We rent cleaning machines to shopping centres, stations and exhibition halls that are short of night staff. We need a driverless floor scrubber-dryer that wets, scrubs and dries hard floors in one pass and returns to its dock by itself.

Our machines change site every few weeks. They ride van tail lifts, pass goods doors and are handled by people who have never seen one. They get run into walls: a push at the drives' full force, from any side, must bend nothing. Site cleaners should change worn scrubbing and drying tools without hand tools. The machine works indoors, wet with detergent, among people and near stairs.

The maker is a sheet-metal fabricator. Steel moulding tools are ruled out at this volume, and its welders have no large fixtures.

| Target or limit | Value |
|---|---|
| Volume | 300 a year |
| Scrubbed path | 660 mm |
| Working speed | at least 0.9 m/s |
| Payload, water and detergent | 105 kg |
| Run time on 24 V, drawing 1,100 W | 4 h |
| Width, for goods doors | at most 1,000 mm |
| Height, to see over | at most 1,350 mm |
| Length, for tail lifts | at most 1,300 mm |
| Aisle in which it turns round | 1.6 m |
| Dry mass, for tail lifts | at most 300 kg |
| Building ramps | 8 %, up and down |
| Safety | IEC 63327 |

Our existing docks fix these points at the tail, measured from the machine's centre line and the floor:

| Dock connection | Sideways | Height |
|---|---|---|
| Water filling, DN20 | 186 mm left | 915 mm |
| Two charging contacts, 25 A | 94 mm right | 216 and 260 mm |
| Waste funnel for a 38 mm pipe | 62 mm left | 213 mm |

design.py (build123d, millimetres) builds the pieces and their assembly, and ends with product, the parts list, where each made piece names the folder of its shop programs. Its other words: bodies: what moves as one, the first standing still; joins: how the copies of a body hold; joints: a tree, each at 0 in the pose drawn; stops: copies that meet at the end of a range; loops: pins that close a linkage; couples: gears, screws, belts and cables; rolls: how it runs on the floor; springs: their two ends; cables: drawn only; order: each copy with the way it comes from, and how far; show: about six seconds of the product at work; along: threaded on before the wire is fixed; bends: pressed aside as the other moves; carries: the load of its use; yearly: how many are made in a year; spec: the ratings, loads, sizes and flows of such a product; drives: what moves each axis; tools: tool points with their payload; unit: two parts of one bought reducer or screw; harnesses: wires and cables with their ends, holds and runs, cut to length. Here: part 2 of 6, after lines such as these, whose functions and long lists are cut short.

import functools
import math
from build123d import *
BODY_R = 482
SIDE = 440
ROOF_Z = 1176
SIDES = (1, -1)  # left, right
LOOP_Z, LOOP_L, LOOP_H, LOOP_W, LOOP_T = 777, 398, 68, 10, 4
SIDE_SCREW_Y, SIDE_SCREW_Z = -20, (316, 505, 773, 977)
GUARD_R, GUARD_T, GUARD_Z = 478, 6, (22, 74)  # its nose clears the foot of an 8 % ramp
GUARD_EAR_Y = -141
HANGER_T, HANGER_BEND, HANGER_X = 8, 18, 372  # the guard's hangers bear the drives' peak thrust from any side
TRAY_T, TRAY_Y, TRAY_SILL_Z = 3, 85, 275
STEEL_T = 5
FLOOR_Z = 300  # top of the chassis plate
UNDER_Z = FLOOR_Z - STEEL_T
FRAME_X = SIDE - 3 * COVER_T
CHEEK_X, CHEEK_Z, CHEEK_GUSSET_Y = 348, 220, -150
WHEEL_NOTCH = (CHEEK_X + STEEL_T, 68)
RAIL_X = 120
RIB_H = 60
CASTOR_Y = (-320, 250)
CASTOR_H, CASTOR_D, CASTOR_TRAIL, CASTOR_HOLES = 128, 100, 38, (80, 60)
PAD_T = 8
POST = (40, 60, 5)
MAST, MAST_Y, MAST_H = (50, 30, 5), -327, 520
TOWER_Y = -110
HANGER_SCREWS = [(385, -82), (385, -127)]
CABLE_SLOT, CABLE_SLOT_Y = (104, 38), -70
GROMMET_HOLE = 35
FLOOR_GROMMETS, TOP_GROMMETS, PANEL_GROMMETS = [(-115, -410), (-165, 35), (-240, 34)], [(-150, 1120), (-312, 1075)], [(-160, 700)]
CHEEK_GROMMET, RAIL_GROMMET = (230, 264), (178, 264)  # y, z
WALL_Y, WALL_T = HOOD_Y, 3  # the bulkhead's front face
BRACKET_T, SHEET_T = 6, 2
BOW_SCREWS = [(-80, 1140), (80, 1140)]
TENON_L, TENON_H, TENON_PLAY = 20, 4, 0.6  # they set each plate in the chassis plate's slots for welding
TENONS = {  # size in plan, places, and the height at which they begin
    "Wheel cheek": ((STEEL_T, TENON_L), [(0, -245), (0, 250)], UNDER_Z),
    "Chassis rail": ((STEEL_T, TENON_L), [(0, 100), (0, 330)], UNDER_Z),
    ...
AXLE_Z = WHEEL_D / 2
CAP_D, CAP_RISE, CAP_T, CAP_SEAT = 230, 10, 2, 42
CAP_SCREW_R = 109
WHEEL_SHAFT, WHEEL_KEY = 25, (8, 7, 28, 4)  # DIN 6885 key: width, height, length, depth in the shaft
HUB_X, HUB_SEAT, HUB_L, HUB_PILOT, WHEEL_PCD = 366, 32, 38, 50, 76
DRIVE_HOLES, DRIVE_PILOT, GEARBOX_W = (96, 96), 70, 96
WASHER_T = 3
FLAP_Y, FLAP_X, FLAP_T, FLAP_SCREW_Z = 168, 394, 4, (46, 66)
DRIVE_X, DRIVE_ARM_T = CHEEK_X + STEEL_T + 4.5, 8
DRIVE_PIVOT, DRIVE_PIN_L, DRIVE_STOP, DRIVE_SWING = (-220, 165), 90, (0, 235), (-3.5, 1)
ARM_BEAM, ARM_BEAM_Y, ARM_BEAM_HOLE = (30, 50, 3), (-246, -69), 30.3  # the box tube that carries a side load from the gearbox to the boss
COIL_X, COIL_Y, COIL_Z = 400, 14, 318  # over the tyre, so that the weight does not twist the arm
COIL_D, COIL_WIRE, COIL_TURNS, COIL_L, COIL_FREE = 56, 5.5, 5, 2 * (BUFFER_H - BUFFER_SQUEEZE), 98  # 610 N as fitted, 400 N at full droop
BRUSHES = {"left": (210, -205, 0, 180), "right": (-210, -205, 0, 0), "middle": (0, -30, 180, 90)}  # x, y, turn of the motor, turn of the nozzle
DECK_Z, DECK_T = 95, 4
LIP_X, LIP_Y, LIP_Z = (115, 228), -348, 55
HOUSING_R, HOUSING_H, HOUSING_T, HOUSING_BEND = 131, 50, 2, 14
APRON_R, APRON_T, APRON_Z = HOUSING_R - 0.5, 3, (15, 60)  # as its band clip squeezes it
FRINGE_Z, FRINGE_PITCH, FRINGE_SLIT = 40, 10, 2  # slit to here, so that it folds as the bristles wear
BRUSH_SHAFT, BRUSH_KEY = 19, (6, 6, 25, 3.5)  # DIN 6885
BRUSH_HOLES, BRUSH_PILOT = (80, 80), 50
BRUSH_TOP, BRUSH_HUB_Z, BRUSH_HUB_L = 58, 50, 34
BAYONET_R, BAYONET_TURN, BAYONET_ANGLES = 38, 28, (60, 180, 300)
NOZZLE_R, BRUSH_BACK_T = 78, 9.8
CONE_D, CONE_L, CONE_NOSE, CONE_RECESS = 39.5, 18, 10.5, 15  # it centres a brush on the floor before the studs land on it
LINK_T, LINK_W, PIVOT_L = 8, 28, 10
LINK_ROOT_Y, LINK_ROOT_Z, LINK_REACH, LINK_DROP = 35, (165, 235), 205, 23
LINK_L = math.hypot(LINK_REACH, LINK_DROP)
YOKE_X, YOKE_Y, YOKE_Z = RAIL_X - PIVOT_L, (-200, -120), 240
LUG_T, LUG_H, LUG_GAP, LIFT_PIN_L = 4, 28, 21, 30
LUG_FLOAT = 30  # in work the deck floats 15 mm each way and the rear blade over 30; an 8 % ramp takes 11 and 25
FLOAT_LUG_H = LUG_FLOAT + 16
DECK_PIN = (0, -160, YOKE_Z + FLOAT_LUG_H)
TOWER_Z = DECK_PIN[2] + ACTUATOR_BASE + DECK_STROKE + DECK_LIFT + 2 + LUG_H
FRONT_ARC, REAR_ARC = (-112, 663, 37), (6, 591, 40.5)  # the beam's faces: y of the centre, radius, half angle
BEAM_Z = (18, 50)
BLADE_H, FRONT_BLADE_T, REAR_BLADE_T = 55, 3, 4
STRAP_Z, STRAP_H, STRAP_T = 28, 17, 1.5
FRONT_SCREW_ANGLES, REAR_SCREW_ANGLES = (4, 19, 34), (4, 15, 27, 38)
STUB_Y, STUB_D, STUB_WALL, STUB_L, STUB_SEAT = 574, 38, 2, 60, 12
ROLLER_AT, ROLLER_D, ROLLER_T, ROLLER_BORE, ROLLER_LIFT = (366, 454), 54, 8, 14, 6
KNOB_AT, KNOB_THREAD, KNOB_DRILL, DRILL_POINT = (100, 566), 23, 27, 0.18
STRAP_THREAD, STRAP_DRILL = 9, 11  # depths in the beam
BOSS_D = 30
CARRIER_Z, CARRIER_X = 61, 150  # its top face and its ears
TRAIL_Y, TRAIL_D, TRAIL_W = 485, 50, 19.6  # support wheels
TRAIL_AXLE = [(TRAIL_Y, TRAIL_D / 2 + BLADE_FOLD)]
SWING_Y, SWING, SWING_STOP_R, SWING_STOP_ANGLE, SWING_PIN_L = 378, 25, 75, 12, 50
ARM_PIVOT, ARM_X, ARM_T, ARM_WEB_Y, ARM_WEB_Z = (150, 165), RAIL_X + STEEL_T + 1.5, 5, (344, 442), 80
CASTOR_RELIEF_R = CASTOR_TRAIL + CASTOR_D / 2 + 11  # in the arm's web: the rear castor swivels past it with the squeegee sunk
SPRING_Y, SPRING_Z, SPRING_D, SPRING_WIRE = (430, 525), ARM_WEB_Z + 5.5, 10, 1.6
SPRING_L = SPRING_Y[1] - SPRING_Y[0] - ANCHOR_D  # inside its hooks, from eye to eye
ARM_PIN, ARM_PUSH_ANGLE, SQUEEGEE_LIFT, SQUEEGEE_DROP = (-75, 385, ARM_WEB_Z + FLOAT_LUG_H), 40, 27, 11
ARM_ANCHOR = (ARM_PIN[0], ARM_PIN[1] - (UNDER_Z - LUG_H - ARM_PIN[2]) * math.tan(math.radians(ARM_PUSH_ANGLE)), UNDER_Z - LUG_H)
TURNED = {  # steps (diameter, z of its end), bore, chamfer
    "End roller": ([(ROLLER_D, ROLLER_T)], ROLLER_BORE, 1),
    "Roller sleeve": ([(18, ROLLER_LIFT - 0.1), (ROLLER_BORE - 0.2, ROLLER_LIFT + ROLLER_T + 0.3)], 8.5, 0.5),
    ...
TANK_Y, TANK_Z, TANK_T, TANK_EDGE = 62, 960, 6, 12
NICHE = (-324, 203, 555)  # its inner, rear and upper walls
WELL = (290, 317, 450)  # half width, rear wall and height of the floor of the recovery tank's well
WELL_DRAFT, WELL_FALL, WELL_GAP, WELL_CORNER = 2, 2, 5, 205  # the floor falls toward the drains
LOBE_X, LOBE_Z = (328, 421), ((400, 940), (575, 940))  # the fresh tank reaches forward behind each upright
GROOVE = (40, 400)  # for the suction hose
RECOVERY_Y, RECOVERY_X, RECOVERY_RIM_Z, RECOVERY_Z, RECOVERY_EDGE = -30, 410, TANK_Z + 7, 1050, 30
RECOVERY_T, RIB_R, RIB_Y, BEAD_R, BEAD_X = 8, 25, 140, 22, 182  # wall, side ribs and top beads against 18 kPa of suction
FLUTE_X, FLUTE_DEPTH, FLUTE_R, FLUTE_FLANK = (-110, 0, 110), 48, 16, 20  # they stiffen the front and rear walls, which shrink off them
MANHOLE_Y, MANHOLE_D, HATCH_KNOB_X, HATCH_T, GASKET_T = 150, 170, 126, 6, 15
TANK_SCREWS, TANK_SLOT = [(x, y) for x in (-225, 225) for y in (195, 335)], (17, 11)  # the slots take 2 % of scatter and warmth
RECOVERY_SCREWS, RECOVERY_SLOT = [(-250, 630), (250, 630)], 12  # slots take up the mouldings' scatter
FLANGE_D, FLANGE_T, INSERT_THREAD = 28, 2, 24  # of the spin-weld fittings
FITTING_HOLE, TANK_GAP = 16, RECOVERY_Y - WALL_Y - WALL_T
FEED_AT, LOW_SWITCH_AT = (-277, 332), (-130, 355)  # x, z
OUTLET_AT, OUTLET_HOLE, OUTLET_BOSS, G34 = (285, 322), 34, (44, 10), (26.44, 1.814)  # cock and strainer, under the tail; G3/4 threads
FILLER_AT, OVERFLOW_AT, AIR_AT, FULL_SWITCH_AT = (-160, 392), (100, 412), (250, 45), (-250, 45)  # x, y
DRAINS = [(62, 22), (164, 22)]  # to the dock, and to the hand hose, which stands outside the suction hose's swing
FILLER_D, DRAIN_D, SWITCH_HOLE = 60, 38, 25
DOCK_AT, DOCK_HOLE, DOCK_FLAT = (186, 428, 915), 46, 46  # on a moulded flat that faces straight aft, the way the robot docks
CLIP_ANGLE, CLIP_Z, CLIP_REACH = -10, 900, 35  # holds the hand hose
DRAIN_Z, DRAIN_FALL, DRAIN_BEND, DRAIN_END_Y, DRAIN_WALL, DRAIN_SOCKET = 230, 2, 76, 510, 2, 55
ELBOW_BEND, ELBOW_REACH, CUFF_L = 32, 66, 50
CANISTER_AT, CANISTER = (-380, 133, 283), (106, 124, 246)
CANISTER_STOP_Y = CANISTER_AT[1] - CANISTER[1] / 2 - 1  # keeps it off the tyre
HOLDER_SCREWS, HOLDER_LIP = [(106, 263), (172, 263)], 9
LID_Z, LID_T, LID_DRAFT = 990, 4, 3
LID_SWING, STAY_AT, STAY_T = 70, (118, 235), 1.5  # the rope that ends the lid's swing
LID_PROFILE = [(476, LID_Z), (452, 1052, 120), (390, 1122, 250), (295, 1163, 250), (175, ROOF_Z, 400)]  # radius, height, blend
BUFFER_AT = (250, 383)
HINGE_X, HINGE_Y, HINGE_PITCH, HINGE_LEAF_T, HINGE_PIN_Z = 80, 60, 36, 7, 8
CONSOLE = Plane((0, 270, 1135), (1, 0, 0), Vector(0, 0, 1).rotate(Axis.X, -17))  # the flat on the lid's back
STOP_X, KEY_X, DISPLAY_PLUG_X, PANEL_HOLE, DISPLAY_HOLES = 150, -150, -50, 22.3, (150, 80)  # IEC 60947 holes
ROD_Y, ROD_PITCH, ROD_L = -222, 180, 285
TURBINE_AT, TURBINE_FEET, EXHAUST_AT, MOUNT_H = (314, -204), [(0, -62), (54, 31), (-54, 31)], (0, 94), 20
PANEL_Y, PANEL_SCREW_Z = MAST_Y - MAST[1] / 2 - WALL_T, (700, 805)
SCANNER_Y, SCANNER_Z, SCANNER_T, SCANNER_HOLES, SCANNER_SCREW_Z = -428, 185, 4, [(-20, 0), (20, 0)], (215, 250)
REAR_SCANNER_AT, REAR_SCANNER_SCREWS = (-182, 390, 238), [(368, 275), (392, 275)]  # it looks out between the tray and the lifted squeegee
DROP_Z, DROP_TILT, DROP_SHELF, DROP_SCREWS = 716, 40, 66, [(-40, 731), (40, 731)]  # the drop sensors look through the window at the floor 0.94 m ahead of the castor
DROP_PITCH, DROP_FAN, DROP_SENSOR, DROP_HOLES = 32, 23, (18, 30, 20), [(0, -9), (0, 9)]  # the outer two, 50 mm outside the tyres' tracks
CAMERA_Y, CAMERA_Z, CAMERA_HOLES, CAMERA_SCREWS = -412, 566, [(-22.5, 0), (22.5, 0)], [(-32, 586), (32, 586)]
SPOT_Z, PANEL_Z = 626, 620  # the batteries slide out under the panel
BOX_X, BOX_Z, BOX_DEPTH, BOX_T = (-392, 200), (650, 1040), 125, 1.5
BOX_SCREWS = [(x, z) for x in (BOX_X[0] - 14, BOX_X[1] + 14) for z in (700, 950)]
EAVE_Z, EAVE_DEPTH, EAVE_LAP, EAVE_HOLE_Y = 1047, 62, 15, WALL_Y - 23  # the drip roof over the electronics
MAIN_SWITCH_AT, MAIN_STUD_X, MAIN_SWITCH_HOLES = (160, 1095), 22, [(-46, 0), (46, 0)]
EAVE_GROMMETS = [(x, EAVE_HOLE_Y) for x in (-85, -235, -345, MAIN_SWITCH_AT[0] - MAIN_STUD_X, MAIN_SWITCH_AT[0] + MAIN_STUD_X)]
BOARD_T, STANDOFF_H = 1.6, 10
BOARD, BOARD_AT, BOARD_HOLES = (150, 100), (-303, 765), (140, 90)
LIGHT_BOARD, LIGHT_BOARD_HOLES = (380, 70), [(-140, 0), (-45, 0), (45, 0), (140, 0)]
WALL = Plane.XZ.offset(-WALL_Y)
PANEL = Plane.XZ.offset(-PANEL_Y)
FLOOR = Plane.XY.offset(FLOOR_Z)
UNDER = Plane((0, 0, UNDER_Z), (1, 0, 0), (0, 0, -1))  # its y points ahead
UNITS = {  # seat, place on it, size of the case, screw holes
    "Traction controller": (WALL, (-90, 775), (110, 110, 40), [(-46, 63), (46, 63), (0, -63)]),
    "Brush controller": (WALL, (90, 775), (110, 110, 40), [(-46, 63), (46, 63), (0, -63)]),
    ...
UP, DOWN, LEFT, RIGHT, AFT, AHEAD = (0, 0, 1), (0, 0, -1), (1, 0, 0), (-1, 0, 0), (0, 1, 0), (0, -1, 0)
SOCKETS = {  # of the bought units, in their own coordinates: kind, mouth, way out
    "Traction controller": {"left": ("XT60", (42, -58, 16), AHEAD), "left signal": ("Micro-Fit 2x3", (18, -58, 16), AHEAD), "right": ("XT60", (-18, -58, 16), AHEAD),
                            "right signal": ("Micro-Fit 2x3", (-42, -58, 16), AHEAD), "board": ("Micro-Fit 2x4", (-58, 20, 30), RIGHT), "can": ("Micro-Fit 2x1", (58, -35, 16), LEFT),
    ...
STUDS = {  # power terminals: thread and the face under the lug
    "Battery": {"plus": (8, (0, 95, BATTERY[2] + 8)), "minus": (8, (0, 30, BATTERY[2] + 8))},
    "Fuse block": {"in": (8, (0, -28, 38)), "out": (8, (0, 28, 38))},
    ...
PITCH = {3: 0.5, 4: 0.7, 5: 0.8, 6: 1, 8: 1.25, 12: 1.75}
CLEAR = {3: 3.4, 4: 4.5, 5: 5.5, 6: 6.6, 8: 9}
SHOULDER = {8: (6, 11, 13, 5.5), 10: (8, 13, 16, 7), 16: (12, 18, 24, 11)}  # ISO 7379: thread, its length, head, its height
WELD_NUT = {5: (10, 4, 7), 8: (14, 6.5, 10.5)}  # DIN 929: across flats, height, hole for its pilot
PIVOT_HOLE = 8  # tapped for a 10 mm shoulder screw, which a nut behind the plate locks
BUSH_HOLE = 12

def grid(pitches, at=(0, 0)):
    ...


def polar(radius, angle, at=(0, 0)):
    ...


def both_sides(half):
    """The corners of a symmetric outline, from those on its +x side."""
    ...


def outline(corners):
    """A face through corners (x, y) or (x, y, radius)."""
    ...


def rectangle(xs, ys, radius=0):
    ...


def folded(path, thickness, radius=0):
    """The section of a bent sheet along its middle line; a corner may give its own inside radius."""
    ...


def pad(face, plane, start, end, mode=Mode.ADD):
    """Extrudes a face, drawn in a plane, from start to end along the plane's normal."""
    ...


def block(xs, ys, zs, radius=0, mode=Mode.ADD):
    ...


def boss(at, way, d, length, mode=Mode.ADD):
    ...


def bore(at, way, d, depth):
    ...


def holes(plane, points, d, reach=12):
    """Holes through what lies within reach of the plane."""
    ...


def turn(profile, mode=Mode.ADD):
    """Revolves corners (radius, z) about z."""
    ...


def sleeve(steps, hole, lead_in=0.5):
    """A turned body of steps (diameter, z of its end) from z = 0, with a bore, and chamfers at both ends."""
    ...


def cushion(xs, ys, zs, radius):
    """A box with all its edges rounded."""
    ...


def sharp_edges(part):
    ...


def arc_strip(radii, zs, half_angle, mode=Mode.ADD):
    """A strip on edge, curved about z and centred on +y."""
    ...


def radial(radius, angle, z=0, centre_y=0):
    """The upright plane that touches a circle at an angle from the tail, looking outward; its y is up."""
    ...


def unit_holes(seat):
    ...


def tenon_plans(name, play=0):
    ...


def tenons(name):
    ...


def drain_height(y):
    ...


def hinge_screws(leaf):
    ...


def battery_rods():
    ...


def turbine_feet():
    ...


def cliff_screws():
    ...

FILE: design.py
def make_chassis_plate():
    x, y = WHEEL_NOTCH
    with BuildPart() as plate:
        with BuildSketch(Plane.XY.offset(UNDER_Z)):
            Circle(BODY_R - TRAY_T - 1)
            Rectangle(2 * BODY_R, BODY_R, align=(Align.CENTER, Align.MAX), mode=Mode.SUBTRACT)
            Circle(BODY_R - 12)
            Rectangle(2 * FRAME_X - 20, 2 * BODY_R, mode=Mode.INTERSECT)
            add(rectangle((x, BODY_R), (-y, y), 8), mode=Mode.SUBTRACT)
            add(outline([(-BODY_R, -y), (-x, -y, 8), (-x, CANISTER_STOP_Y, 2), (NICHE[0], CANISTER_STOP_Y, 8), (NICHE[0], NICHE[1], 8), (-BODY_R, NICHE[1])]), mode=Mode.SUBTRACT)
            for side in SIDES:
                add(rectangle(sorted((side * (SIDE - GUARD_T - HANGER_T - HANGER_BEND), side * BODY_R)), (GUARD_EAR_Y - 3, 0), 2), mode=Mode.SUBTRACT)  # for a hanger's bend
            add(rectangle((-36, 36), (DECK_PIN[1] - 68, DECK_PIN[1] + 30), 10), mode=Mode.SUBTRACT)  # for the deck's actuator
            with Locations((0, CABLE_SLOT_Y)):
                SlotOverall(*CABLE_SLOT, mode=Mode.SUBTRACT)
            with Locations(*TANK_SCREWS):
                SlotOverall(*TANK_SLOT, mode=Mode.SUBTRACT)
        extrude(amount=STEEL_T)
        holes(FLOOR, FLOOR_GROMMETS, GROMMET_HOLE)
        holes(FLOOR, DRAINS, DRAIN_D + 2)
        holes(FLOOR, [UNITS["Water valve"][1]], 26)
        holes(FLOOR, both_sides([OUTLET_AT]), OUTLET_BOSS[0] + 10)
        for name in TENONS:
            for place in PLACES[name]:
                for slot in tenon_plans(name, TENON_PLAY):
                    pad(Pos(Z=-place.position.Z) * place * slot, Plane.XY, UNDER_Z, FLOOR_Z, Mode.SUBTRACT)
        holes(FLOOR, [(TURBINE_AT[0] + EXHAUST_AT[0], TURBINE_AT[1] + EXHAUST_AT[1])], 52)
        holes(FLOOR, [(side * u, v) for side in SIDES for u, v in HANGER_SCREWS], WELD_NUT[8][2])
        holes(FLOOR, battery_rods() + turbine_feet(), 6)
        holes(FLOOR, unit_holes(FLOOR), 5)
        holes(UNDER, cliff_screws() + unit_holes(UNDER), 5)
    return plate.part


FLAP_BRACKET_SCREWS = [(FLAP_Y + 24, 205), (FLAP_Y + 24, 235)]


def make_wheel_cheek():
    with BuildPart() as cheek:
        pad(outline([(-290, UNDER_Z), (-290, CHEEK_Z, 10), (100, CHEEK_Z, 20), (165, 190, 15), (215, 190, 15), (300, 250, 20), (300, UNDER_Z)]), Plane.YZ, -STEEL_T / 2, STEEL_T / 2)
        pad(rectangle((CANISTER_STOP_Y, NICHE[1]), (CANISTER_AT[2] - SHEET_T, FLOOR_Z + 20), 5), Plane.YZ, -STEEL_T, STEEL_T, Mode.SUBTRACT)  # seat of the canister's shelf
        tenons("Wheel cheek")
        holes(Plane.YZ, [DRIVE_STOP], PIVOT_HOLE)
        holes(Plane.YZ, FLAP_BRACKET_SCREWS + HOLDER_SCREWS, 5)
        holes(Plane.YZ, [CHEEK_GROMMET], GROMMET_HOLE)
    return cheek.part


def pivot_lug(hole):
    """Two of them fork round a wheel arm's boss."""
    y, z = DRIVE_PIVOT
    with BuildPart() as plate:
        pad(outline([(y - 22, UNDER_Z), (y - 22, z - 20, 18), (y + 18, z - 20, 18), (y + 58, UNDER_Z)]), Plane.YZ, -PAD_T / 2, PAD_T / 2)
        tenons("Pivot lug")
        holes(Plane.YZ, [DRIVE_PIVOT], hole)
    return plate.part


def make_pivot_lug():
    return pivot_lug(16.3)


def make_inner_pivot_lug():
    return pivot_lug(SHOULDER[16][0])


def make_cheek_gusset():
    with BuildPart() as gusset:
        pad(outline([(0, 0), (0, -RIB_H), (-16, -RIB_H, 5), (-116, -15, 5), (-116, 0)]), Plane.XZ, -STEEL_T / 2, STEEL_T / 2)
        tenons("Cheek gusset")
    return gusset.part


def make_hanger_gusset():
    """In line with the cheek's gusset, under the wing of the plate that carries the guard."""
    with BuildPart() as gusset:
        pad(outline([(0, 0), (0, -RIB_H), (12, -RIB_H, 5), (60, -15, 5), (60, 0)]), Plane.XZ, -STEEL_T / 2, STEEL_T / 2)
    return gusset.part


def spring_seat(side):
    """It stands on the chassis plate against the bulkhead, and reaches out over a wheel's spring."""
    x, z = CHEEK_X - PAD_T / 2, COIL_Z + COIL_L + PAD_T / 2
    with BuildPart() as bracket:
        pad(folded([(side * x, FLOOR_Z), (side * x, z), (side * (COIL_X + COIL_D / 2 - 1), z)], PAD_T, 10), Plane.XZ, -COIL_Y - COIL_D / 2 - 2, -WALL_Y - WALL_T)
        holes(Plane.XY.offset(z), [(side * COIL_X, COIL_Y)], 8)
    return bracket.part


def make_left_spring_seat():
    return spring_seat(1)


def make_right_spring_seat():
    return spring_seat(-1)


def make_chassis_rail():
    low, arch = ARM_PIVOT[1] - 20, 205
    with BuildPart() as rail:
        pad(outline([(WALL_Y, UNDER_Z), (WALL_Y, 250, 20), (LINK_ROOT_Y - 24, low, 15), (LINK_ROOT_Y + 22, low, 15), (77, arch, 12), (105, arch, 12), (127, low, 15), (175, low, 20),
                     (230, 205, 40), (430, 265, 10), (430, UNDER_Z)]), Plane.YZ, -STEEL_T / 2, STEEL_T / 2)
        holes(Plane.YZ, [*((LINK_ROOT_Y, z) for z in LINK_ROOT_Z), ARM_PIVOT], PIVOT_HOLE)
        holes(Plane.YZ, [ARM_ANCHOR[1:]], 22)  # the actuator's pin goes in here
        holes(Plane.YZ, REAR_SCANNER_SCREWS, 5)
        holes(Plane.YZ, [RAIL_GROMMET], GROMMET_HOLE)
        tenons("Chassis rail")
    return rail.part


def cross_rib(name, half_length):
    Box(2 * half_length, STEEL_T, RIB_H, align=(Align.CENTER, Align.CENTER, Align.MAX))
    tenons(name)


def make_front_rib():
    with BuildPart() as rib:
        cross_rib("Front rib", CHEEK_X)
    return rib.part


def make_rear_rib():
    with BuildPart() as rib:
        cross_rib("Rear rib", RAIL_X)
        holes(Plane.XZ, [(DRAINS[0][0], drain_height(PLACES["Rear rib"][0].position.Y) - UNDER_Z)], DRAIN_D + 6)
    return rib.part


def box_tube(section, length):
    w, h, wall = section
    block((-w / 2, w / 2), (-h / 2, h / 2), (0, length), 2 * wall)
    block((wall - w / 2, w / 2 - wall), (wall - h / 2, h / 2 - wall), (0, length), wall, Mode.SUBTRACT)


def make_castor_post():
    with BuildPart() as post:
        box_tube(POST, UNDER_Z - CASTOR_H - PAD_T)
        holes(Plane.XZ.offset(POST[1] / 2), [(0, z - CASTOR_H - PAD_T) for z in SCANNER_SCREW_Z], 5)
    return post.part


def make_castor_gusset():
    with BuildPart() as gusset:
        pad(outline([(0, 0), (0, -100), (15, -100, 5), (160, -15, 5), (160, 0)]), Plane.YZ, -STEEL_T / 2, STEEL_T / 2)
        tenons("Castor gusset")
    return gusset.part


def make_castor_pad():
    with BuildPart() as plate:
        block((-53, 53), (-43, 43), (0, PAD_T), 8)
        holes(Plane.XY, grid(CASTOR_HOLES), 8)
        Hole(10 / 2)  # drains the post
    return plate.part


def make_sensor_mast():
    with BuildPart() as mast:
        box_tube(MAST, MAST_H)
        holes(Plane.XZ.offset(MAST[1] / 2), [(0, z - FLOOR_Z) for z in PANEL_SCREW_Z], 5)
    return mast.part


def make_lift_tower():
    top = TOWER_Z + PAD_T / 2
    with BuildPart() as tower:
        pad(folded([(MAST_Y + MAST[1] / 2, top), (TOWER_Y, top), (TOWER_Y, FLOOR_Z)], PAD_T, 10), Plane.YZ, -20, 20)
        tenons("Lift tower")
    return tower.part


def lug(height, travel):
    """One cheek of a clevis, its pin at the origin; a slot lets what hangs on it rise by travel."""
    with BuildPart() as cheek:
        with BuildSketch(Plane.YZ):
            add(outline(both_sides([(20, -height), (11, 12, 11)])))
            Circle(10.3 / 2, mode=Mode.SUBTRACT)
            if travel:
                with Locations((0, -travel / 2)):
                    SlotCenterToCenter(travel, 10.3, rotation=90, mode=Mode.SUBTRACT)
        extrude(amount=LUG_T / 2, both=True)
    return cheek.part


def make_lift_lug():
    return lug(LUG_H, 0)


def make_deck_lug():
    return lug(FLOAT_LUG_H, LUG_FLOAT)


def make_arm_lug():
    return lug(FLOAT_LUG_H, LUG_FLOAT)


def main_switch_screws():
    return [(MAIN_SWITCH_AT[0] + x, MAIN_SWITCH_AT[1] + z) for x, z in MAIN_SWITCH_HOLES]


def make_bulkhead():
    x, y, top = FRAME_X + WALL_T / 2, WALL_Y + WALL_T / 2, SIDE_SCREW_Z[-1] + 18
    foot, inner = FLOOR_Z + 5, FRAME_X - 15
    with BuildPart() as wall:
        pad(outline(both_sides([(WHEEL_NOTCH[0], FLOOR_Z), (WHEEL_NOTCH[0], foot), (inner, foot), (inner, 1050, 40), (300, 1135, 200), (150, ROOF_Z - 16, 300)])), WALL, -WALL_T, 0)
        pad(folded(both_sides([(x, SIDE_SCREW_Y + 15), (x, y)]), WALL_T, WALL_T), Plane.XY, foot, top)  # flanges for the side screws
        for side in SIDES:
            pad(outline([(side * u, v, 25) for u, v in ((70, 362), (315, 362), (385, 432), (385, 600), (70, 600))]), WALL, -WALL_T, 0, Mode.SUBTRACT)  # service windows
        pad(rectangle((250, 385), (670, 960), 25), WALL, -WALL_T, 0, Mode.SUBTRACT)
        tenons("Bulkhead")
        holes(WALL, [FEED_AT], 30)
        holes(WALL, [(AIR_AT[0], RECOVERY_Z + ELBOW_BEND + 3)], 64)
        holes(WALL, TOP_GROMMETS, GROMMET_HOLE)
        with BuildSketch(WALL):
            with Locations(*RECOVERY_SCREWS):
                SlotCenterToCenter(RECOVERY_SLOT, CLEAR[8] + 3, rotation=90)
            with Locations(MAIN_SWITCH_AT):
                SlotCenterToCenter(2 * MAIN_STUD_X, 28)
        extrude(amount=-WALL_T, mode=Mode.SUBTRACT)
        holes(WALL, main_switch_screws(), CLEAR[5])
        holes(WALL, BOW_SCREWS, CLEAR[6])
        holes(WALL, unit_holes(WALL) + BOX_SCREWS, WELD_NUT[5][2])
        holes(WALL, grid(BOARD_HOLES, BOARD_AT), 3)
        holes(Plane.YZ, [(SIDE_SCREW_Y, z) for z in SIDE_SCREW_Z], WELD_NUT[8][2], reach=SIDE)
    return wall.part


def make_drip_roof():
    """Seam-welded to the bulkhead; the electronics cover slides under it."""
    with BuildPart() as roof:
        pad(outline([(BOX_X[0] - 4, WALL_Y), (BOX_X[0] - 4, WALL_Y - EAVE_DEPTH, 8), (BOX_X[1] + 12, WALL_Y - EAVE_DEPTH, 8), (BOX_X[1] + 12, WALL_Y)]), Plane.XY, EAVE_Z - WALL_T, EAVE_Z)
        holes(Plane.XY.offset(EAVE_Z), EAVE_GROMMETS, GROMMET_HOLE)
    return roof.part


def make_canister_stop():
    with BuildPart() as stop:
        pad(outline([(10 - FRAME_X, FLOOR_Z), (NICHE[0] - 4, FLOOR_Z), (NICHE[0] - 4, FLOOR_Z + 40, 8), (10 - FRAME_X, FLOOR_Z + 40, 8)]), Plane.XZ, -CANISTER_STOP_Y, STEEL_T - CANISTER_STOP_Y)
    return stop.part


def make_battery_stop():
    with BuildPart() as stop:
        Box(100, STEEL_T, 25, align=(Align.CENTER, Align.CENTER, Align.MIN))
        tenons("Battery stop")
    return stop.part


def make_battery_clamp():
    with BuildPart() as clamp:
        pad(folded(both_sides([(20, 18), (20, SHEET_T / 2)]), SHEET_T, SHEET_T), Plane.YZ, -ROD_PITCH / 2 - 11, ROD_PITCH / 2 + 11)
        holes(Plane.XY, [(s * ROD_PITCH / 2, 0) for s in SIDES], CLEAR[6])
    return clamp.part


# Wheels

def wheel_arm(side):
    """Carries a wheel drive; its tongue rises beside the tyre, bends out over it and takes the spring."""
    x, z, (y, pivot_z), r = DRIVE_X + DRIVE_ARM_T / 2, COIL_Z - DRIVE_ARM_T / 2, DRIVE_PIVOT, COIL_D / 2 + 1
    web = Plane.YZ.offset(side * x)
    top, foot = ((Vector(DRIVE_STOP) - DRIVE_PIVOT).rotate(Axis.Z, -angle) + DRIVE_PIVOT for angle in (DRIVE_SWING[0] + 0.12, DRIVE_SWING[1] - 0.12))
    with BuildPart() as arm:
        pad(folded([(side * x, AXLE_Z), (side * x, z), (side * SIDE, z)], DRIVE_ARM_T, 10), Plane.XZ, -COIL_Y - r, r - COIL_Y)
        block((-COIL_X - r, COIL_X + r), (COIL_Y - r, COIL_Y + r), (0, COIL_Z), r - 3, Mode.INTERSECT)
        pad(outline([(y - 28, pivot_z + 30, 12), (y - 28, pivot_z - 26, 12), (-120, pivot_z - 26, 40), (-62, 84, 15), (66, 84, 15), (66, 225, 20), (COIL_Y + r, 280),
                     (COIL_Y - r, 280), (-75, 212, 40)]), web, -DRIVE_ARM_T / 2, DRIVE_ARM_T / 2)
        holes(web, [DRIVE_PIVOT], BOSS_D + 0.3)
        holes(web, [(0, AXLE_Z)], DRIVE_PILOT + 0.4)
        holes(web, grid(DRIVE_HOLES, (0, AXLE_Z)), CLEAR[8])
        holes(Plane.XY.offset(z), [(side * COIL_X, COIL_Y)], 8)
        with BuildSketch(web):
            SlotCenterPoint((top + foot) / 2, top, 11)  # ends the swing both ways
        extrude(amount=DRIVE_ARM_T, both=True, mode=Mode.SUBTRACT)
    return arm.part


def make_arm_beam():
    with BuildPart() as beam:
        box_tube(ARM_BEAM, ARM_BEAM_Y[1] - ARM_BEAM_Y[0])
        holes(Plane.YZ, [(0, DRIVE_PIVOT[0] - ARM_BEAM_Y[0])], ARM_BEAM_HOLE, reach=ARM_BEAM[0])
    return beam.part


def make_left_wheel_arm():
    return wheel_arm(1)


def make_right_wheel_arm():
    return wheel_arm(-1)


def make_arm_boss():
    return turned("Arm boss")


def make_wheel_spring():
    with BuildPart() as spring:
        boss((0, 0, 0), UP, COIL_D, COIL_L)
        Hole(COIL_D / 2 - COIL_WIRE)
    return spring.part


def keyway_floor(shaft, key):
    return shaft / 2 + key[1] - key[3] + 0.3  # DIN 6885


def keyway(shaft, key, length):
    block((0, keyway_floor(shaft, key)), (-key[0] / 2, key[0] / 2), (0, length), mode=Mode.SUBTRACT)


def wheel_screws(at=(0, 0)):
    return [polar(WHEEL_PCD / 2, 45 + 90 * k, at) for k in range(4)]


def make_wheel_hub():
    with BuildPart() as hub:
        sleeve(*TURNED["Wheel hub"])
        keyway(WHEEL_SHAFT, WHEEL_KEY, HUB_L)
        with Locations(*wheel_screws()):
            Hole(8 / 2)
    return hub.part


def make_end_washer():
    with BuildPart() as washer:
        boss((0, 0, 0), UP, 36, WASHER_T)
        Hole(CLEAR[8] / 2)
    return washer.part


def cap_path(z):
    """A dome with a flat rim."""
    return [(-CAP_D / 2 - 30, z), (12 - CAP_D / 2, z, 20), (0, z + 1.85 * CAP_RISE, 520), (CAP_D / 2 - 12, z, 20), (CAP_D / 2 + 30, z)]


def cap_screws():
    return [polar(CAP_SCREW_R, a) for a in (30, 150, 270)]


def make_wheel_cap():
    with BuildPart() as cap:
        with BuildSketch(Plane.XZ):
            add(folded(cap_path(CAP_T / 2), CAP_T))
            Rectangle(CAP_D / 2, 4 * CAP_RISE, align=(Align.MIN, Align.CENTER), mode=Mode.INTERSECT)
        revolve(axis=Axis.Z)
        holes(Plane.XY, cap_screws(), CLEAR[4] + 0.5)
    return cap.part


def flap_bracket(side):
    x, y = CHEEK_X + STEEL_T + BRACKET_T / 2, FLAP_Y - BRACKET_T / 2
    with BuildPart() as bracket:
        pad(folded([(side * x, FLAP_Y + 38), (side * x, y), (side * (SIDE - TRAY_T - 2), y)], BRACKET_T, BRACKET_T), Plane.XY, 34, 250)  # its top backs the tray's end
        for xs in ((300, FLAP_X - 16), (FLAP_X + 28, BODY_R)):
            pad(rectangle(sorted(side * u for u in xs), (0, 190), 5), Plane.XZ, -FLAP_Y - 50, 0, Mode.SUBTRACT)
        holes(Plane.YZ.offset(side * x), FLAP_BRACKET_SCREWS, CLEAR[5])
        holes(Plane.XZ.offset(-y), [(side * FLAP_X, z) for z in FLAP_SCREW_Z], 5)
    return bracket.part


def make_left_flap_bracket():
    return flap_bracket(1)


def make_right_flap_bracket():
    return flap_bracket(-1)


def flap_plate(bottom, thickness):
    with BuildPart() as plate:
        pad(rectangle((-19, 19), (bottom, FLAP_SCREW_Z[1] + 10), 2), Plane.XZ, -thickness, 0)
        holes(Plane.XZ, [(0, z) for z in FLAP_SCREW_Z], CLEAR[5])
    return plate.part


def make_wheel_flap():
    return flap_plate(1, FLAP_T)


def make_flap_clamp():
    return flap_plate(FLAP_SCREW_Z[0] - 10, STRAP_T)


# Brush deck

def make_deck_plate():
    z = DECK_Z - DECK_T / 2
    with BuildPart() as deck:
        pad(outline(both_sides([(70, -195, 60), (LIP_X[0], -265, 30), (LIP_X[0], LIP_Y + 10), (LIP_X[1], LIP_Y + 10), (LIP_X[1], -305, 10), (300, -275, 50),
                                (300, -135, 50), (115, -65, 60), (70, 72, 40)])), Plane.XY, DECK_Z - DECK_T, DECK_Z)
        for side in SIDES:
            pad(folded([(LIP_Y + 20, z), (LIP_Y, z), (LIP_Y, LIP_Z)], DECK_T, 5), Plane.YZ, *sorted(side * x for x in LIP_X))  # deflector lips
        top = Plane.XY.offset(DECK_Z)
        for x, y, _, nozzle in BRUSHES.values():
            holes(top, [(x, y)], BRUSH_PILOT + 0.4)
            holes(top, grid(BRUSH_HOLES, (x, y)), CLEAR[8])
            holes(top, [polar(NOZZLE_R, nozzle, (x, y))], 8)
    return deck.part


def make_deck_yoke():
    x, z = YOKE_X - DECK_T / 2, YOKE_Z - DECK_T / 2
    with BuildPart() as yoke:
        pad(folded(both_sides([(x, DECK_Z), (x, z)]), DECK_T, 5), Plane.XZ, -YOKE_Y[1], -YOKE_Y[0])
        holes(Plane.YZ, [(LINK_ROOT_Y - LINK_REACH, root - LINK_DROP) for root in LINK_ROOT_Z], PIVOT_HOLE, reach=RAIL_X)
    return yoke.part


def make_deck_link():
    with BuildPart() as link:
        with BuildSketch():
            with Locations((LINK_L / 2, 0)):
                SlotCenterToCenter(LINK_L, LINK_W)
        extrude(amount=LINK_T)
        holes(Plane.XY, [(0, 0), (LINK_L, 0)], BUSH_HOLE)
    return link.part


def make_brush_housing():
    """A spun cup, mouth up."""
    with BuildPart() as housing:
        r, z = HOUSING_R - HOUSING_T / 2, -HOUSING_T / 2
        revolve(Plane.XZ * folded([(BRUSH_PILOT / 2 + 0.5, z), (r, z), (r, HOUSING_H - HOUSING_T)], HOUSING_T, HOUSING_BEND), Axis.Z)
        holes(Plane.XY, [*grid(BRUSH_HOLES), (NOZZLE_R, 0)], CLEAR[8])
    return housing.part


def make_splash_skirt():
    with BuildPart() as skirt:
        arc_strip((APRON_R, APRON_R + APRON_T), APRON_Z, 179)
        for angle in range(FRINGE_PITCH - 180, 180, FRINGE_PITCH):
            pad(rectangle((-FRINGE_SLIT / 2, FRINGE_SLIT / 2), (0, FRINGE_Z)), radial(APRON_R, angle), -APRON_T, 2 * APRON_T, Mode.SUBTRACT)
    return skirt.part


def make_brush_hub():
    with BuildPart() as hub:
        sleeve(*TURNED["Brush hub"])
        keyway(BRUSH_SHAFT, BRUSH_KEY, BRUSH_HUB_L)
        with Locations(*[polar(BAYONET_R, a) for a in BAYONET_ANGLES]):
            Hole(6 / 2)
    return hub.part


def make_brush_cone():
    """It holds the hub on its shaft. The deck comes down on a brush, the cone centres it, and a slow turn takes the studs into their keyholes."""
    with BuildPart() as cone:
        sleeve(*TURNED["Brush cone"])
        turn([(CONE_D / 2 - CONE_NOSE, CONE_L), (CONE_D / 2, CONE_L - CONE_NOSE), (CONE_D / 2, CONE_L)], Mode.SUBTRACT)
        bore((0, 0, WASHER_T), UP, CONE_RECESS, CONE_L)
    return cone.part


# Squeegee

def strap_seats(arc, angles, offset=0):
    """Where the strap screws cross a face of the beam, looking away from the arc's centre."""
    return [radial(arc[1] + offset, side * a, STRAP_Z, arc[0]) for side in SIDES for a in angles]


def beam_plan():
    y, radius, _ = FRONT_ARC
    front, rear = (Vector(polar(r, 90 - half, (0, centre))) for centre, r, half in (FRONT_ARC, REAR_ARC))
    with BuildSketch(mode=Mode.PRIVATE) as plan:
        add(outline(both_sides([tuple(front + (rear - front) * k)[:2] for k in (-1, 6)])))
        with Locations((0, REAR_ARC[0])):
            Circle(REAR_ARC[1], mode=Mode.INTERSECT)
        with Locations((0, y)):
            Circle(radius, mode=Mode.SUBTRACT)
    return plan.sketch.face()


def beam_knobs():
    return [(side * x, y) for x, y in (KNOB_AT, ROLLER_AT) for side in SIDES]


def beam_taps():
    """Mouth and way in of each strap screw's thread."""
    return [(p.origin, p.z_dir) for p in strap_seats(FRONT_ARC, FRONT_SCREW_ANGLES)] + [(p.origin, -p.z_dir) for p in strap_seats(REAR_ARC, REAR_SCREW_ANGLES)]


def blind_thread(at, way, d, length, depth, point):
    core = round(d - PITCH[d] + 0.01, 1)
    bore(at - way, way, d, length + 1)
    bore(at, way, core, depth)
    with Locations(Plane(at + way * depth, z_dir=way)):
        Cone(core / 2, 0, point * core, align=(Align.CENTER, Align.CENTER, Align.MIN), mode=Mode.SUBTRACT)


def make_squeegee_beam():
    plan, top = beam_plan(), BEAM_Z[1]
    with BuildPart() as beam:
        pad(plan, Plane.XY, *BEAM_Z)
        bore((0, STUB_Y, top), DOWN, STUB_D - 2 * STUB_WALL, top)
        bore((0, STUB_Y, top), DOWN, STUB_D + 0.2, STUB_SEAT)
        for x, y in beam_knobs():
            blind_thread(Vector(x, y, top), Vector(DOWN), 8, KNOB_THREAD, KNOB_DRILL, DRILL_POINT)
        for at, way in beam_taps():
            blind_thread(at, way, 5, STRAP_THREAD, STRAP_DRILL, 0.3)
    return beam.part


def blade(arc, angles, offsets, zs, trim=0, notches=()):
    """A strip that lies along a face of the beam, about that face's own centre."""
    _, radius, half = arc
    with BuildPart() as strip:
        arc_strip([radius + o for o in offsets], zs, half - trim)
        for seat in strap_seats((0, radius), angles):
            holes(seat, [(0, 0)], CLEAR[5])
        for angle in notches:
            pad(rectangle((-3, 3), (-10, 9), 2), radial(radius, angle), -10, 10, Mode.SUBTRACT)  # lets water into the suction chamber
    return strip.part


STRAP_ZS = (STRAP_Z - STRAP_H / 2, STRAP_Z + STRAP_H / 2)


def make_front_blade():
    return blade(FRONT_ARC, FRONT_SCREW_ANGLES, (-FRONT_BLADE_T, 0), (0, BLADE_H), notches=range(-21, 22, 6))


def make_rear_blade():
    return blade(REAR_ARC, REAR_SCREW_ANGLES, (0, REAR_BLADE_T), (0, BLADE_H))


def make_front_strap():
    return blade(FRONT_ARC, FRONT_SCREW_ANGLES, (-FRONT_BLADE_T - STRAP_T, -FRONT_BLADE_T), STRAP_ZS, trim=2)


def make_rear_strap():
    return blade(REAR_ARC, REAR_SCREW_ANGLES, (REAR_BLADE_T, REAR_BLADE_T + STRAP_T), STRAP_ZS, trim=1)


def make_suction_stub():
    with BuildPart() as stub:  # takes a 38 mm hose cuff
        boss((0, 0, 0), UP, STUB_D, STUB_L)
        Hole(STUB_D / 2 - STUB_WALL)
    return stub.part


def swing_stop(angle=0):
    return polar(SWING_STOP_R, SWING_STOP_ANGLE + angle, (0, SWING_Y))


def make_squeegee_carrier():
    x, z, rear = CARRIER_X - STEEL_T / 2, CARRIER_Z - STEEL_T / 2, KNOB_AT[1] + 16
    top = Plane.XY.offset(CARRIER_Z)
    with BuildPart() as carrier:
        with BuildSketch(top):
            add(outline(both_sides([(80, SWING_Y - 18, 14), (x - 18, TRAIL_Y - 30, 10), (x - 18, rear, 8), (45, rear, 8), (28, STUB_Y - 32, 15)])))
            with Locations(*[(side * KNOB_AT[0], KNOB_AT[1] + 15) for side in SIDES]):
                SlotCenterToCenter(30, CLEAR[8], rotation=90, mode=Mode.SUBTRACT)  # open, so that the beam breaks away
        extrude(amount=-STEEL_T)
        pad(folded(both_sides([(x, 11), (x, z)]), STEEL_T, STEEL_T), Plane.XZ, -TRAIL_Y - 17, -TRAIL_Y + 17)  # ears for the support wheels
        holes(Plane.YZ, TRAIL_AXLE, PIVOT_HOLE, reach=CARRIER_X + 1)
        holes(top, [(0, SWING_Y), swing_stop()], 12)
        holes(top, [(0, SPRING_Y[1])], 6)
    return carrier.part


def make_squeegee_arm():
    x, z, (front, rear), (y, top) = ARM_X + ARM_T / 2, ARM_WEB_Z - ARM_T / 2, ARM_WEB_Y, ARM_PIVOT
    web = Plane.XY.offset(ARM_WEB_Z)
    with BuildPart() as arm:
        pad(folded(both_sides([(x, top + 30), (x, z)]), ARM_T, ARM_T), Plane.XZ, -rear, 0)
        pad(outline([(y - 24, top - 12, 14), (y - 12, top + 23, 14), (front, 139, 20), (ARM_PIN[1] - 12, ARM_PIN[2] - 13, 15), (rear, ARM_PIN[2] - 13, 8),
                     (rear, z - 10), (front, z - 10), (front, z + 14, 4)]), Plane.YZ, -SIDE, SIDE, Mode.INTERSECT)
        holes(Plane.YZ, [ARM_PIVOT], BUSH_HOLE, reach=SIDE)
        holes(web, [(0, SWING_Y)], BOSS_D + 0.3)
        holes(web, [(0, SPRING_Y[0])], 6)
        with BuildSketch(web):
            SlotArc(Edge.make_three_point_arc(*(swing_stop(a) for a in (0.38 - SWING, 0, SWING - 0.38))), 17)  # ends the swing
            with Locations((0, CASTOR_Y[1])):
                Circle(CASTOR_RELIEF_R)
        extrude(amount=-ARM_T, mode=Mode.SUBTRACT)
    return arm.part


def turned(name):
    with BuildPart() as piece:
        sleeve(*TURNED[name])
    return piece.part


def make_swing_boss():
    return turned("Swing boss")


def make_carrier_spacer():
    return turned("Carrier spacer")


def make_roller_sleeve():
    return turned("Roller sleeve")


def make_centring_spring():
    with BuildPart() as spring:
        boss((0, 0, 0), UP, SPRING_D, SPRING_L)
        Hole(SPRING_D / 2 - SPRING_WIRE)
    return spring.part


def make_end_roller():
    return turned("End roller")


def make_support_wheel():
    return turned("Support wheel")


# Tanks and lid

def flange_seats(wall):
    """Moulded seats in which the inserts' flanges lie flush."""
    slope = math.radians(30)
    floor = FLANGE_D / 2 + 0.5 + wall * math.tan(slope / 2)
    with Locations(*(Plane(at, z_dir=out).offset(-wall) for at, out, _ in FRESH_PORTS["inserts"])):
        Cone(floor, floor + 2 * FLANGE_T / math.tan(slope), 2 * FLANGE_T, mode=Mode.SUBTRACT)

def tank_stem(inset, lift, front, top, head=()):
    """The well's tapered form, that far inside its walls and above its floor; head: the height and corner radius of a rim."""
    draft, fall = (math.tan(math.radians(a)) for a in (WELL_DRAFT, WELL_FALL))
    half, low = lambda z: WELL[0] - inset + (z - WELL[2]) * draft, WELL[2] - 50
    side, rear, floor = RECOVERY_X + WELL_GAP - inset, WELL[1] - inset + (low - WELL[2]) * draft, WELL[2] + lift
    plan = outline(both_sides([(side, -BODY_R), (side, rear, WELL_CORNER - inset)]))
    with BuildPart(mode=Mode.PRIVATE) as stem:
        add(Solid.extrude(Plane.XY.offset(low) * plan, Vector(0, draft, 1) * ROOF_Z))
        upper = [(half(head[0]), *head), (BODY_R, head[0]), (BODY_R, top)] if head else [(half(top), top)]
        pad(outline(both_sides([(half(low), low), *upper])), Plane.XZ, -BODY_R, BODY_R, Mode.INTERSECT)
        sump = [(front, floor), (TANK_Y, floor, 200)] if head else [(front, floor + (front - TANK_Y) * fall)]
        pad(outline([*sump, (BODY_R, floor + (BODY_R - TANK_Y) * fall), (BODY_R, ROOF_Z), (front, ROOF_Z)]), Plane.YZ, -BODY_R, BODY_R, Mode.INTERSECT)
    return stem.part.solid()


def fresh_body(wall):
    """The fresh water tank, that far under its skin."""
    far = 2 * BODY_R
    well = tank_stem(-wall, -wall, RECOVERY_Y, RECOVERY_Z)
    well = well.fillet(15 + wall, sharp_edges(well))
    with BuildPart() as body:
        with BuildSketch(FLOOR.offset(wall)) as plan:
            Circle(BODY_R - wall)
            add(rectangle((wall - SIDE, SIDE - wall), (TANK_Y + wall, far)), mode=Mode.INTERSECT)
            fillet(plan.vertices().group_by(Axis.Y)[-1], 30 - wall)
            add(rectangle((-GROOVE[0] - wall, GROOVE[0] + wall), (GROOVE[1] - wall, far), 30 + wall), mode=Mode.SUBTRACT)
        extrude(amount=TANK_Z - FLOOR_Z - 2 * wall)
        add(well, mode=Mode.SUBTRACT)
        add(cushion((-far, NICHE[0] + wall), (-far, NICHE[1] + wall), (0, NICHE[2] + wall), 8 + wall), mode=Mode.SUBTRACT)
        add(cushion((DOCK_AT[0] - DOCK_FLAT - wall, far), (DOCK_AT[1] - wall, far), (DOCK_AT[2] - DOCK_FLAT - wall, ROOF_Z), 14 + wall), mode=Mode.SUBTRACT)
        fillet(sharp_edges(body.part), TANK_EDGE - wall)
        for side, (low, high) in zip(SIDES, LOBE_Z):
            add(cushion(sorted((side * (LOBE_X[0] + wall), side * (LOBE_X[1] - wall))), (RECOVERY_Y + wall, 2 * TANK_Y), (low + wall, high - wall), 15 - wall))
        fillet(sharp_edges(body.part), TANK_T + wall)
        flange_seats(wall)
    return body.part


def recovery_body(wall):
    """The recovery tank: its stem stands in the well, its head lies over the fresh water tank."""
    stem = tank_stem(WELL_GAP + wall, wall, RECOVERY_Y + wall, RECOVERY_Z - wall, head=(RECOVERY_RIM_Z + wall, 12 + wall))
    r, height = RIB_R + wall, RECOVERY_RIM_Z - 30 - WELL[2] + wall
    rib = Solid.revolve(Plane.XZ * outline([(0, -30), (r + 4, -30), (r, height, r - 1), (0, height)]), 360, Axis.Z)
    flank = math.radians(FLUTE_FLANK)
    apex = FLUTE_DEPTH - FLUTE_R + (FLUTE_R + wall) / math.sin(flank)
    flute = outline(both_sides([((apex + 10) * math.tan(flank), -10), (0, apex, FLUTE_R + wall)]))
    with BuildPart() as body:
        add(stem)
        fillet(body.edges().group_by(Axis.Z)[-1].sort_by(Axis.Y)[1:], RECOVERY_EDGE - wall)
        for side in SIDES:
            add(Pos(side * (WELL[0] - WELL_GAP + 2), RIB_Y, WELL[2]) * Rot(Y=side * WELL_DRAFT) * rib, mode=Mode.SUBTRACT)
        for y, way, lean in ((RECOVERY_Y, 0, 0), (WELL[1] - WELL_GAP, 180, WELL_DRAFT)):
            for x in FLUTE_X:
                pad(flute, Plane(Pos(x, y, WELL[2]) * Rot(Z=way) * Rot(X=lean)), -10, ROOF_Z, Mode.SUBTRACT)
        holes(Plane((0, 0, RECOVERY_Z + 2), UP, AFT), [(0, side * BEAD_X) for side in SIDES], 2 * (BEAD_R + wall), reach=BODY_R)
        fillet(sharp_edges(body.part), TANK_EDGE - wall)
    return body.part


FRESH_PORTS = {  # mouth, way out, hole
    "inserts": [*(((x, y, FLOOR_Z), DOWN, FITTING_HOLE) for x, y in TANK_SCREWS), *(((side * BUFFER_AT[0], BUFFER_AT[1], TANK_Z), UP, FITTING_HOLE) for side in SIDES)],
    "outlets": [((x, y, FLOOR_Z), DOWN, OUTLET_HOLE) for x, y in both_sides([OUTLET_AT])],
    "switch": [((LOW_SWITCH_AT[0], TANK_Y, LOW_SWITCH_AT[1]), AHEAD, SWITCH_HOLE)],
    "filler": [((*FILLER_AT, TANK_Z), UP, FILLER_D)],
    "overflow": [((*OVERFLOW_AT, TANK_Z), UP, STUB_D)],
    "dock": [(DOCK_AT, AFT, DOCK_HOLE)],
    "clip": [(radial(BODY_R, CLIP_ANGLE, CLIP_Z).origin, radial(BODY_R, CLIP_ANGLE).z_dir, FITTING_HOLE)],
}
RECOVERY_PORTS = {
    "bosses": [*(((x, RECOVERY_Y, z), AHEAD, FITTING_HOLE) for x, z in RECOVERY_SCREWS),
               *(((*at, RECOVERY_Z), UP, FITTING_HOLE) for at in ((HATCH_KNOB_X, MANHOLE_Y), (-HATCH_KNOB_X, MANHOLE_Y), STAY_AT))],
    "switch": [((*FULL_SWITCH_AT, RECOVERY_Z), UP, SWITCH_HOLE)],
    "air": [((*AIR_AT, RECOVERY_Z), UP, STUB_D)],
    "drains": [((*at, WELL[2]), DOWN, DRAIN_D) for at in DRAINS],
}


def tank(body, wall, ports, manhole=False):
    outside, inside = body(0), body(wall)
    with BuildPart() as vessel:
        add(outside)
        add(inside, mode=Mode.SUBTRACT)
        for at, out, d in sum(ports.values(), []):
            holes(Plane(at, z_dir=out), [(0, 0)], d, reach=wall + FLANGE_T + 1)
        if manhole:
            holes(Plane.XY.offset(RECOVERY_Z), [(0, MANHOLE_Y)], MANHOLE_D)
    return vessel.part


def make_fresh_tank():
    return tank(fresh_body, TANK_T, FRESH_PORTS)


def make_recovery_tank():
    return tank(recovery_body, RECOVERY_T, RECOVERY_PORTS, manhole=True)


def make_hatch():
    with BuildPart() as hatch:
        with BuildSketch() as plan:
            Circle(MANHOLE_D / 2 + 27)
            SlotCenterToCenter(2 * HATCH_KNOB_X, 40)
            fillet([v for v in plan.vertices() if v.Y and abs(v.X) < HATCH_KNOB_X - 1], 10)
        extrude(amount=HATCH_T)
        holes(Plane.XY, [(side * HATCH_KNOB_X, 0) for side in SIDES], CLEAR[8])
        Hole(STUB_D / 2 + 0.1)
    return hatch.part


def make_hatch_gasket():
    with BuildPart() as gasket:
        boss((0, 0, 0), UP, MANHOLE_D + 48, GASKET_T)
        Hole(MANHOLE_D / 2 + 9)
    return gasket.part


def lid_body(wall, past=0):
    """The lid, that far under its skin: a dome with flat sides and the console."""
    first, second = (Vector(*p[:2]) for p in LID_PROFILE[:2])
    points = [first + (first - second) * 0.5, *(Vector(*p[:2]) for p in LID_PROFILE[1:]), Vector(0, ROOF_Z)]
    ways = [(b - a).normalized() for a, b in zip(points, points[1:])]
    points = [p + Vector(-a.Y - b.Y, a.X + b.X) * (wall / (1 + a.dot(b))) for p, a, b in zip(points, [ways[0], *ways], [*ways, ways[-1]])]
    radii, foot = [0, *(p[2] - wall for p in LID_PROFILE[1:]), 0], points[0].Y
    half = lambda z: SIDE - wall - (z - LID_Z) * math.tan(math.radians(LID_DRAFT))
    with BuildPart() as body:
        turn([(0, foot), *((p.X, p.Y, r) for p, r in zip(points, radii))])
        pad(outline(both_sides([(half(z), z) for z in (foot - 10, ROOF_Z + 10)])), Plane.XZ, -2 * BODY_R, -TANK_Y / 3, Mode.INTERSECT)
        split(bisect_by=CONSOLE.offset(-wall), keep=Keep.BOTTOM)
        fillet([e for e in sharp_edges(body.part) if (e @ 0.5).Y > TANK_Y / 3 + 0.01 and (e @ 0.5).Z > foot + 0.01], 24 - wall)
        block((-BODY_R, BODY_R), (TANK_Y - past, 2 * BODY_R), (LID_Z - past, ROOF_Z + 10), mode=Mode.INTERSECT)
    return body.part


CONSOLE_HOLES = [([(STOP_X, 0), (KEY_X, 0)], PANEL_HOLE), ([(DISPLAY_PLUG_X, 0)], 30), (grid(DISPLAY_HOLES), CLEAR[5])]


def make_lid():
    outside, inside = lid_body(0), lid_body(LID_T, past=5)
    with BuildPart() as lid:
        add(outside)
        add(inside, mode=Mode.SUBTRACT)
        holes(Plane.XY.offset(ROOF_Z), hinge_screws(1), CLEAR[6])
        for points, d in CONSOLE_HOLES:
            holes(CONSOLE, points, d)
    return lid.part


def make_hinge_backing():
    with BuildPart() as strip:
        block((-HINGE_X - 30, HINGE_X + 30), (HINGE_Y + 7, HINGE_Y + 30), (-PAD_T, 0), 4)
        holes(Plane.XY, hinge_screws(1), 6)
    return strip.part


def make_drain_pipe():
    top = FLOOR_Z + DRAIN_SOCKET
    with BuildPart() as pipe:
        with BuildLine(Plane.YZ):
            FilletPolyline((0, 0), (0, DRAIN_Z - top), (DRAIN_END_Y - DRAINS[0][1], drain_height(DRAIN_END_Y) - top), radius=DRAIN_BEND)
        with BuildSketch():
            Circle(DRAIN_D / 2)
            Circle(DRAIN_D / 2 - DRAIN_WALL, mode=Mode.SUBTRACT)
        sweep()
    return pipe.part


# Sensor mounts, electronics cover and boards

def make_sensor_panel():
    with BuildPart() as panel:
        pad(outline(both_sides([(48, CAMERA_Z + 2, 6), (48, PANEL_Z, 6), (195, PANEL_Z, 12), (195, LOOP_Z + 45, 12)])), PANEL, -WALL_T, 0)
        holes(PANEL, [(0, z) for z in PANEL_SCREW_Z], CLEAR[5])
        holes(PANEL, PANEL_GROMMETS, GROMMET_HOLE)
        holes(PANEL, unit_holes(PANEL) + CAMERA_SCREWS + DROP_SCREWS, CLEAR[5])
        holes(PANEL, [(x, LOOP_Z + z) for x, z in LIGHT_BOARD_HOLES], 3)
    return panel.part


def make_camera_bracket():
    y, z = PANEL_Y - SHEET_T / 2, CAMERA_Z - SHEET_T / 2
    with BuildPart() as bracket:
        pad(folded([(y, CAMERA_SCREWS[0][1] + 9), (y, z), (CAMERA_Y - 11, z)], SHEET_T, SHEET_T), Plane.YZ, -42, 42)
        holes(PANEL, CAMERA_SCREWS, CLEAR[5])
        holes(Plane((0, CAMERA_Y, z)), CAMERA_HOLES, CLEAR[3])
    return bracket.part


def drop_seats():
    """On the bracket's sloping shelf, fanned out; each sensor looks along its -y."""
    shelf = Pos(0, PANEL_Y - SHEET_T / 2, DROP_Z) * Rot(X=DROP_TILT)
    return [shelf * Pos(k * DROP_PITCH, DROP_SENSOR[1] / 2 - DROP_SHELF, SHEET_T / 2) * Rot(Z=k * DROP_FAN) for k in (1, 0, -1)]


def make_drop_bracket():
    y, half = PANEL_Y - SHEET_T / 2, DROP_PITCH + 18
    with BuildPart() as bracket:
        pad(folded([(y, DROP_SCREWS[0][1] + 9), (y, DROP_Z), polar(DROP_SHELF, 180 + DROP_TILT, (y, DROP_Z))], SHEET_T, SHEET_T), Plane.YZ, -half, half)
        holes(PANEL, DROP_SCREWS, CLEAR[5])
        for place in drop_seats():
            holes(Plane(place), DROP_HOLES, CLEAR[3])
    return bracket.part


def make_scanner_bracket():
    y, z = CASTOR_Y[0] - POST[1] / 2 - SCANNER_T / 2, SCANNER_Z + SCANNER_T / 2
    with BuildPart() as bracket:
        pad(folded([(y, SCANNER_SCREW_Z[1] + 12), (y, z), (SCANNER_Y - 25, z)], SCANNER_T, 4), Plane.YZ, -30, 30)
        holes(Plane.XZ.offset(-y), [(0, v) for v in SCANNER_SCREW_Z], CLEAR[5])
        holes(Plane((0, SCANNER_Y, z)), SCANNER_HOLES, CLEAR[5])
    return bracket.part


def make_rear_scanner_bracket():
    (at, y, z), x = REAR_SCANNER_AT, -RAIL_X - STEEL_T - SCANNER_T / 2
    with BuildPart() as bracket:
        pad(folded([(x, REAR_SCANNER_SCREWS[0][1] + 11), (x, z + SCANNER_T / 2), (at - 30, z + SCANNER_T / 2)], SCANNER_T, 4), Plane.XZ, -y - 18, -y + 33)
        holes(Plane.YZ.offset(x), REAR_SCANNER_SCREWS, CLEAR[5])
        holes(Plane(REAR_SCANNER_AT), SCANNER_HOLES, CLEAR[5])
    return bracket.part


def make_electronics_cover():
    """Sheds water; open underneath for cables and air."""
    (left, right), (low, top), back, front = BOX_X, BOX_Z, WALL_Y - BOX_T / 2, WALL_Y - BOX_DEPTH
    eave = WALL_Y - EAVE_DEPTH + EAVE_LAP
    with BuildPart() as cover:
        pad(folded([(left - 24, back), (left, back), (left, front), (right, front), (right, back), (right + 24, back)], BOX_T, 2), Plane.XY, low, top - 8)
        pad(folded([(front, top - 20), (front, top), (eave, top)], BOX_T, 2), Plane.YZ, left + 6, right - 6)  # roof
        block((left - 3, right + 3), (front + 6, eave), (top - BOX_T / 2, top + BOX_T / 2), 2)  # it laps the sides
        block((left - 30, right + 30), (WALL_Y - 7, WALL_Y), (top - 65, top - 8), mode=Mode.SUBTRACT)  # the feet end under the seam's seal
        holes(WALL, BOX_SCREWS, CLEAR[5] + 1)
        with BuildSketch(Plane.XZ.offset(-front)):
            with Locations(((left + right) / 2, top - 70)), GridLocations(40, 1, 12, 1):
                SlotOverall(60, 6, rotation=90)  # vents
        extrude(amount=BOX_T, both=True, mode=Mode.SUBTRACT)
    return cover.part


def bare_board(size, screws):
    with BuildPart() as board:
        Box(*size, BOARD_T, align=(Align.CENTER, Align.CENTER, Align.MIN))
        holes(Plane.XY, screws, 3.2)
    return board.part


def make_cleaning_board():
    return bare_board(BOARD, grid(BOARD_HOLES))


def make_light_board():
    return bare_board(LIGHT_BOARD, LIGHT_BOARD_HOLES)


# Bought units

def sockets(unit):
    """A unit's connectors, glands and terminal studs."""
    for kind, at, out in SOCKETS.get(unit, {}).values():
        boss(at, -Vector(out), 9 if kind == "lead" else 30 if kind == "SB50" else 17, 8)
    for thread, at in STUDS.get(unit, {}).values():
        boss(at, DOWN, 22, 10)
        boss(at, UP, thread, 16)
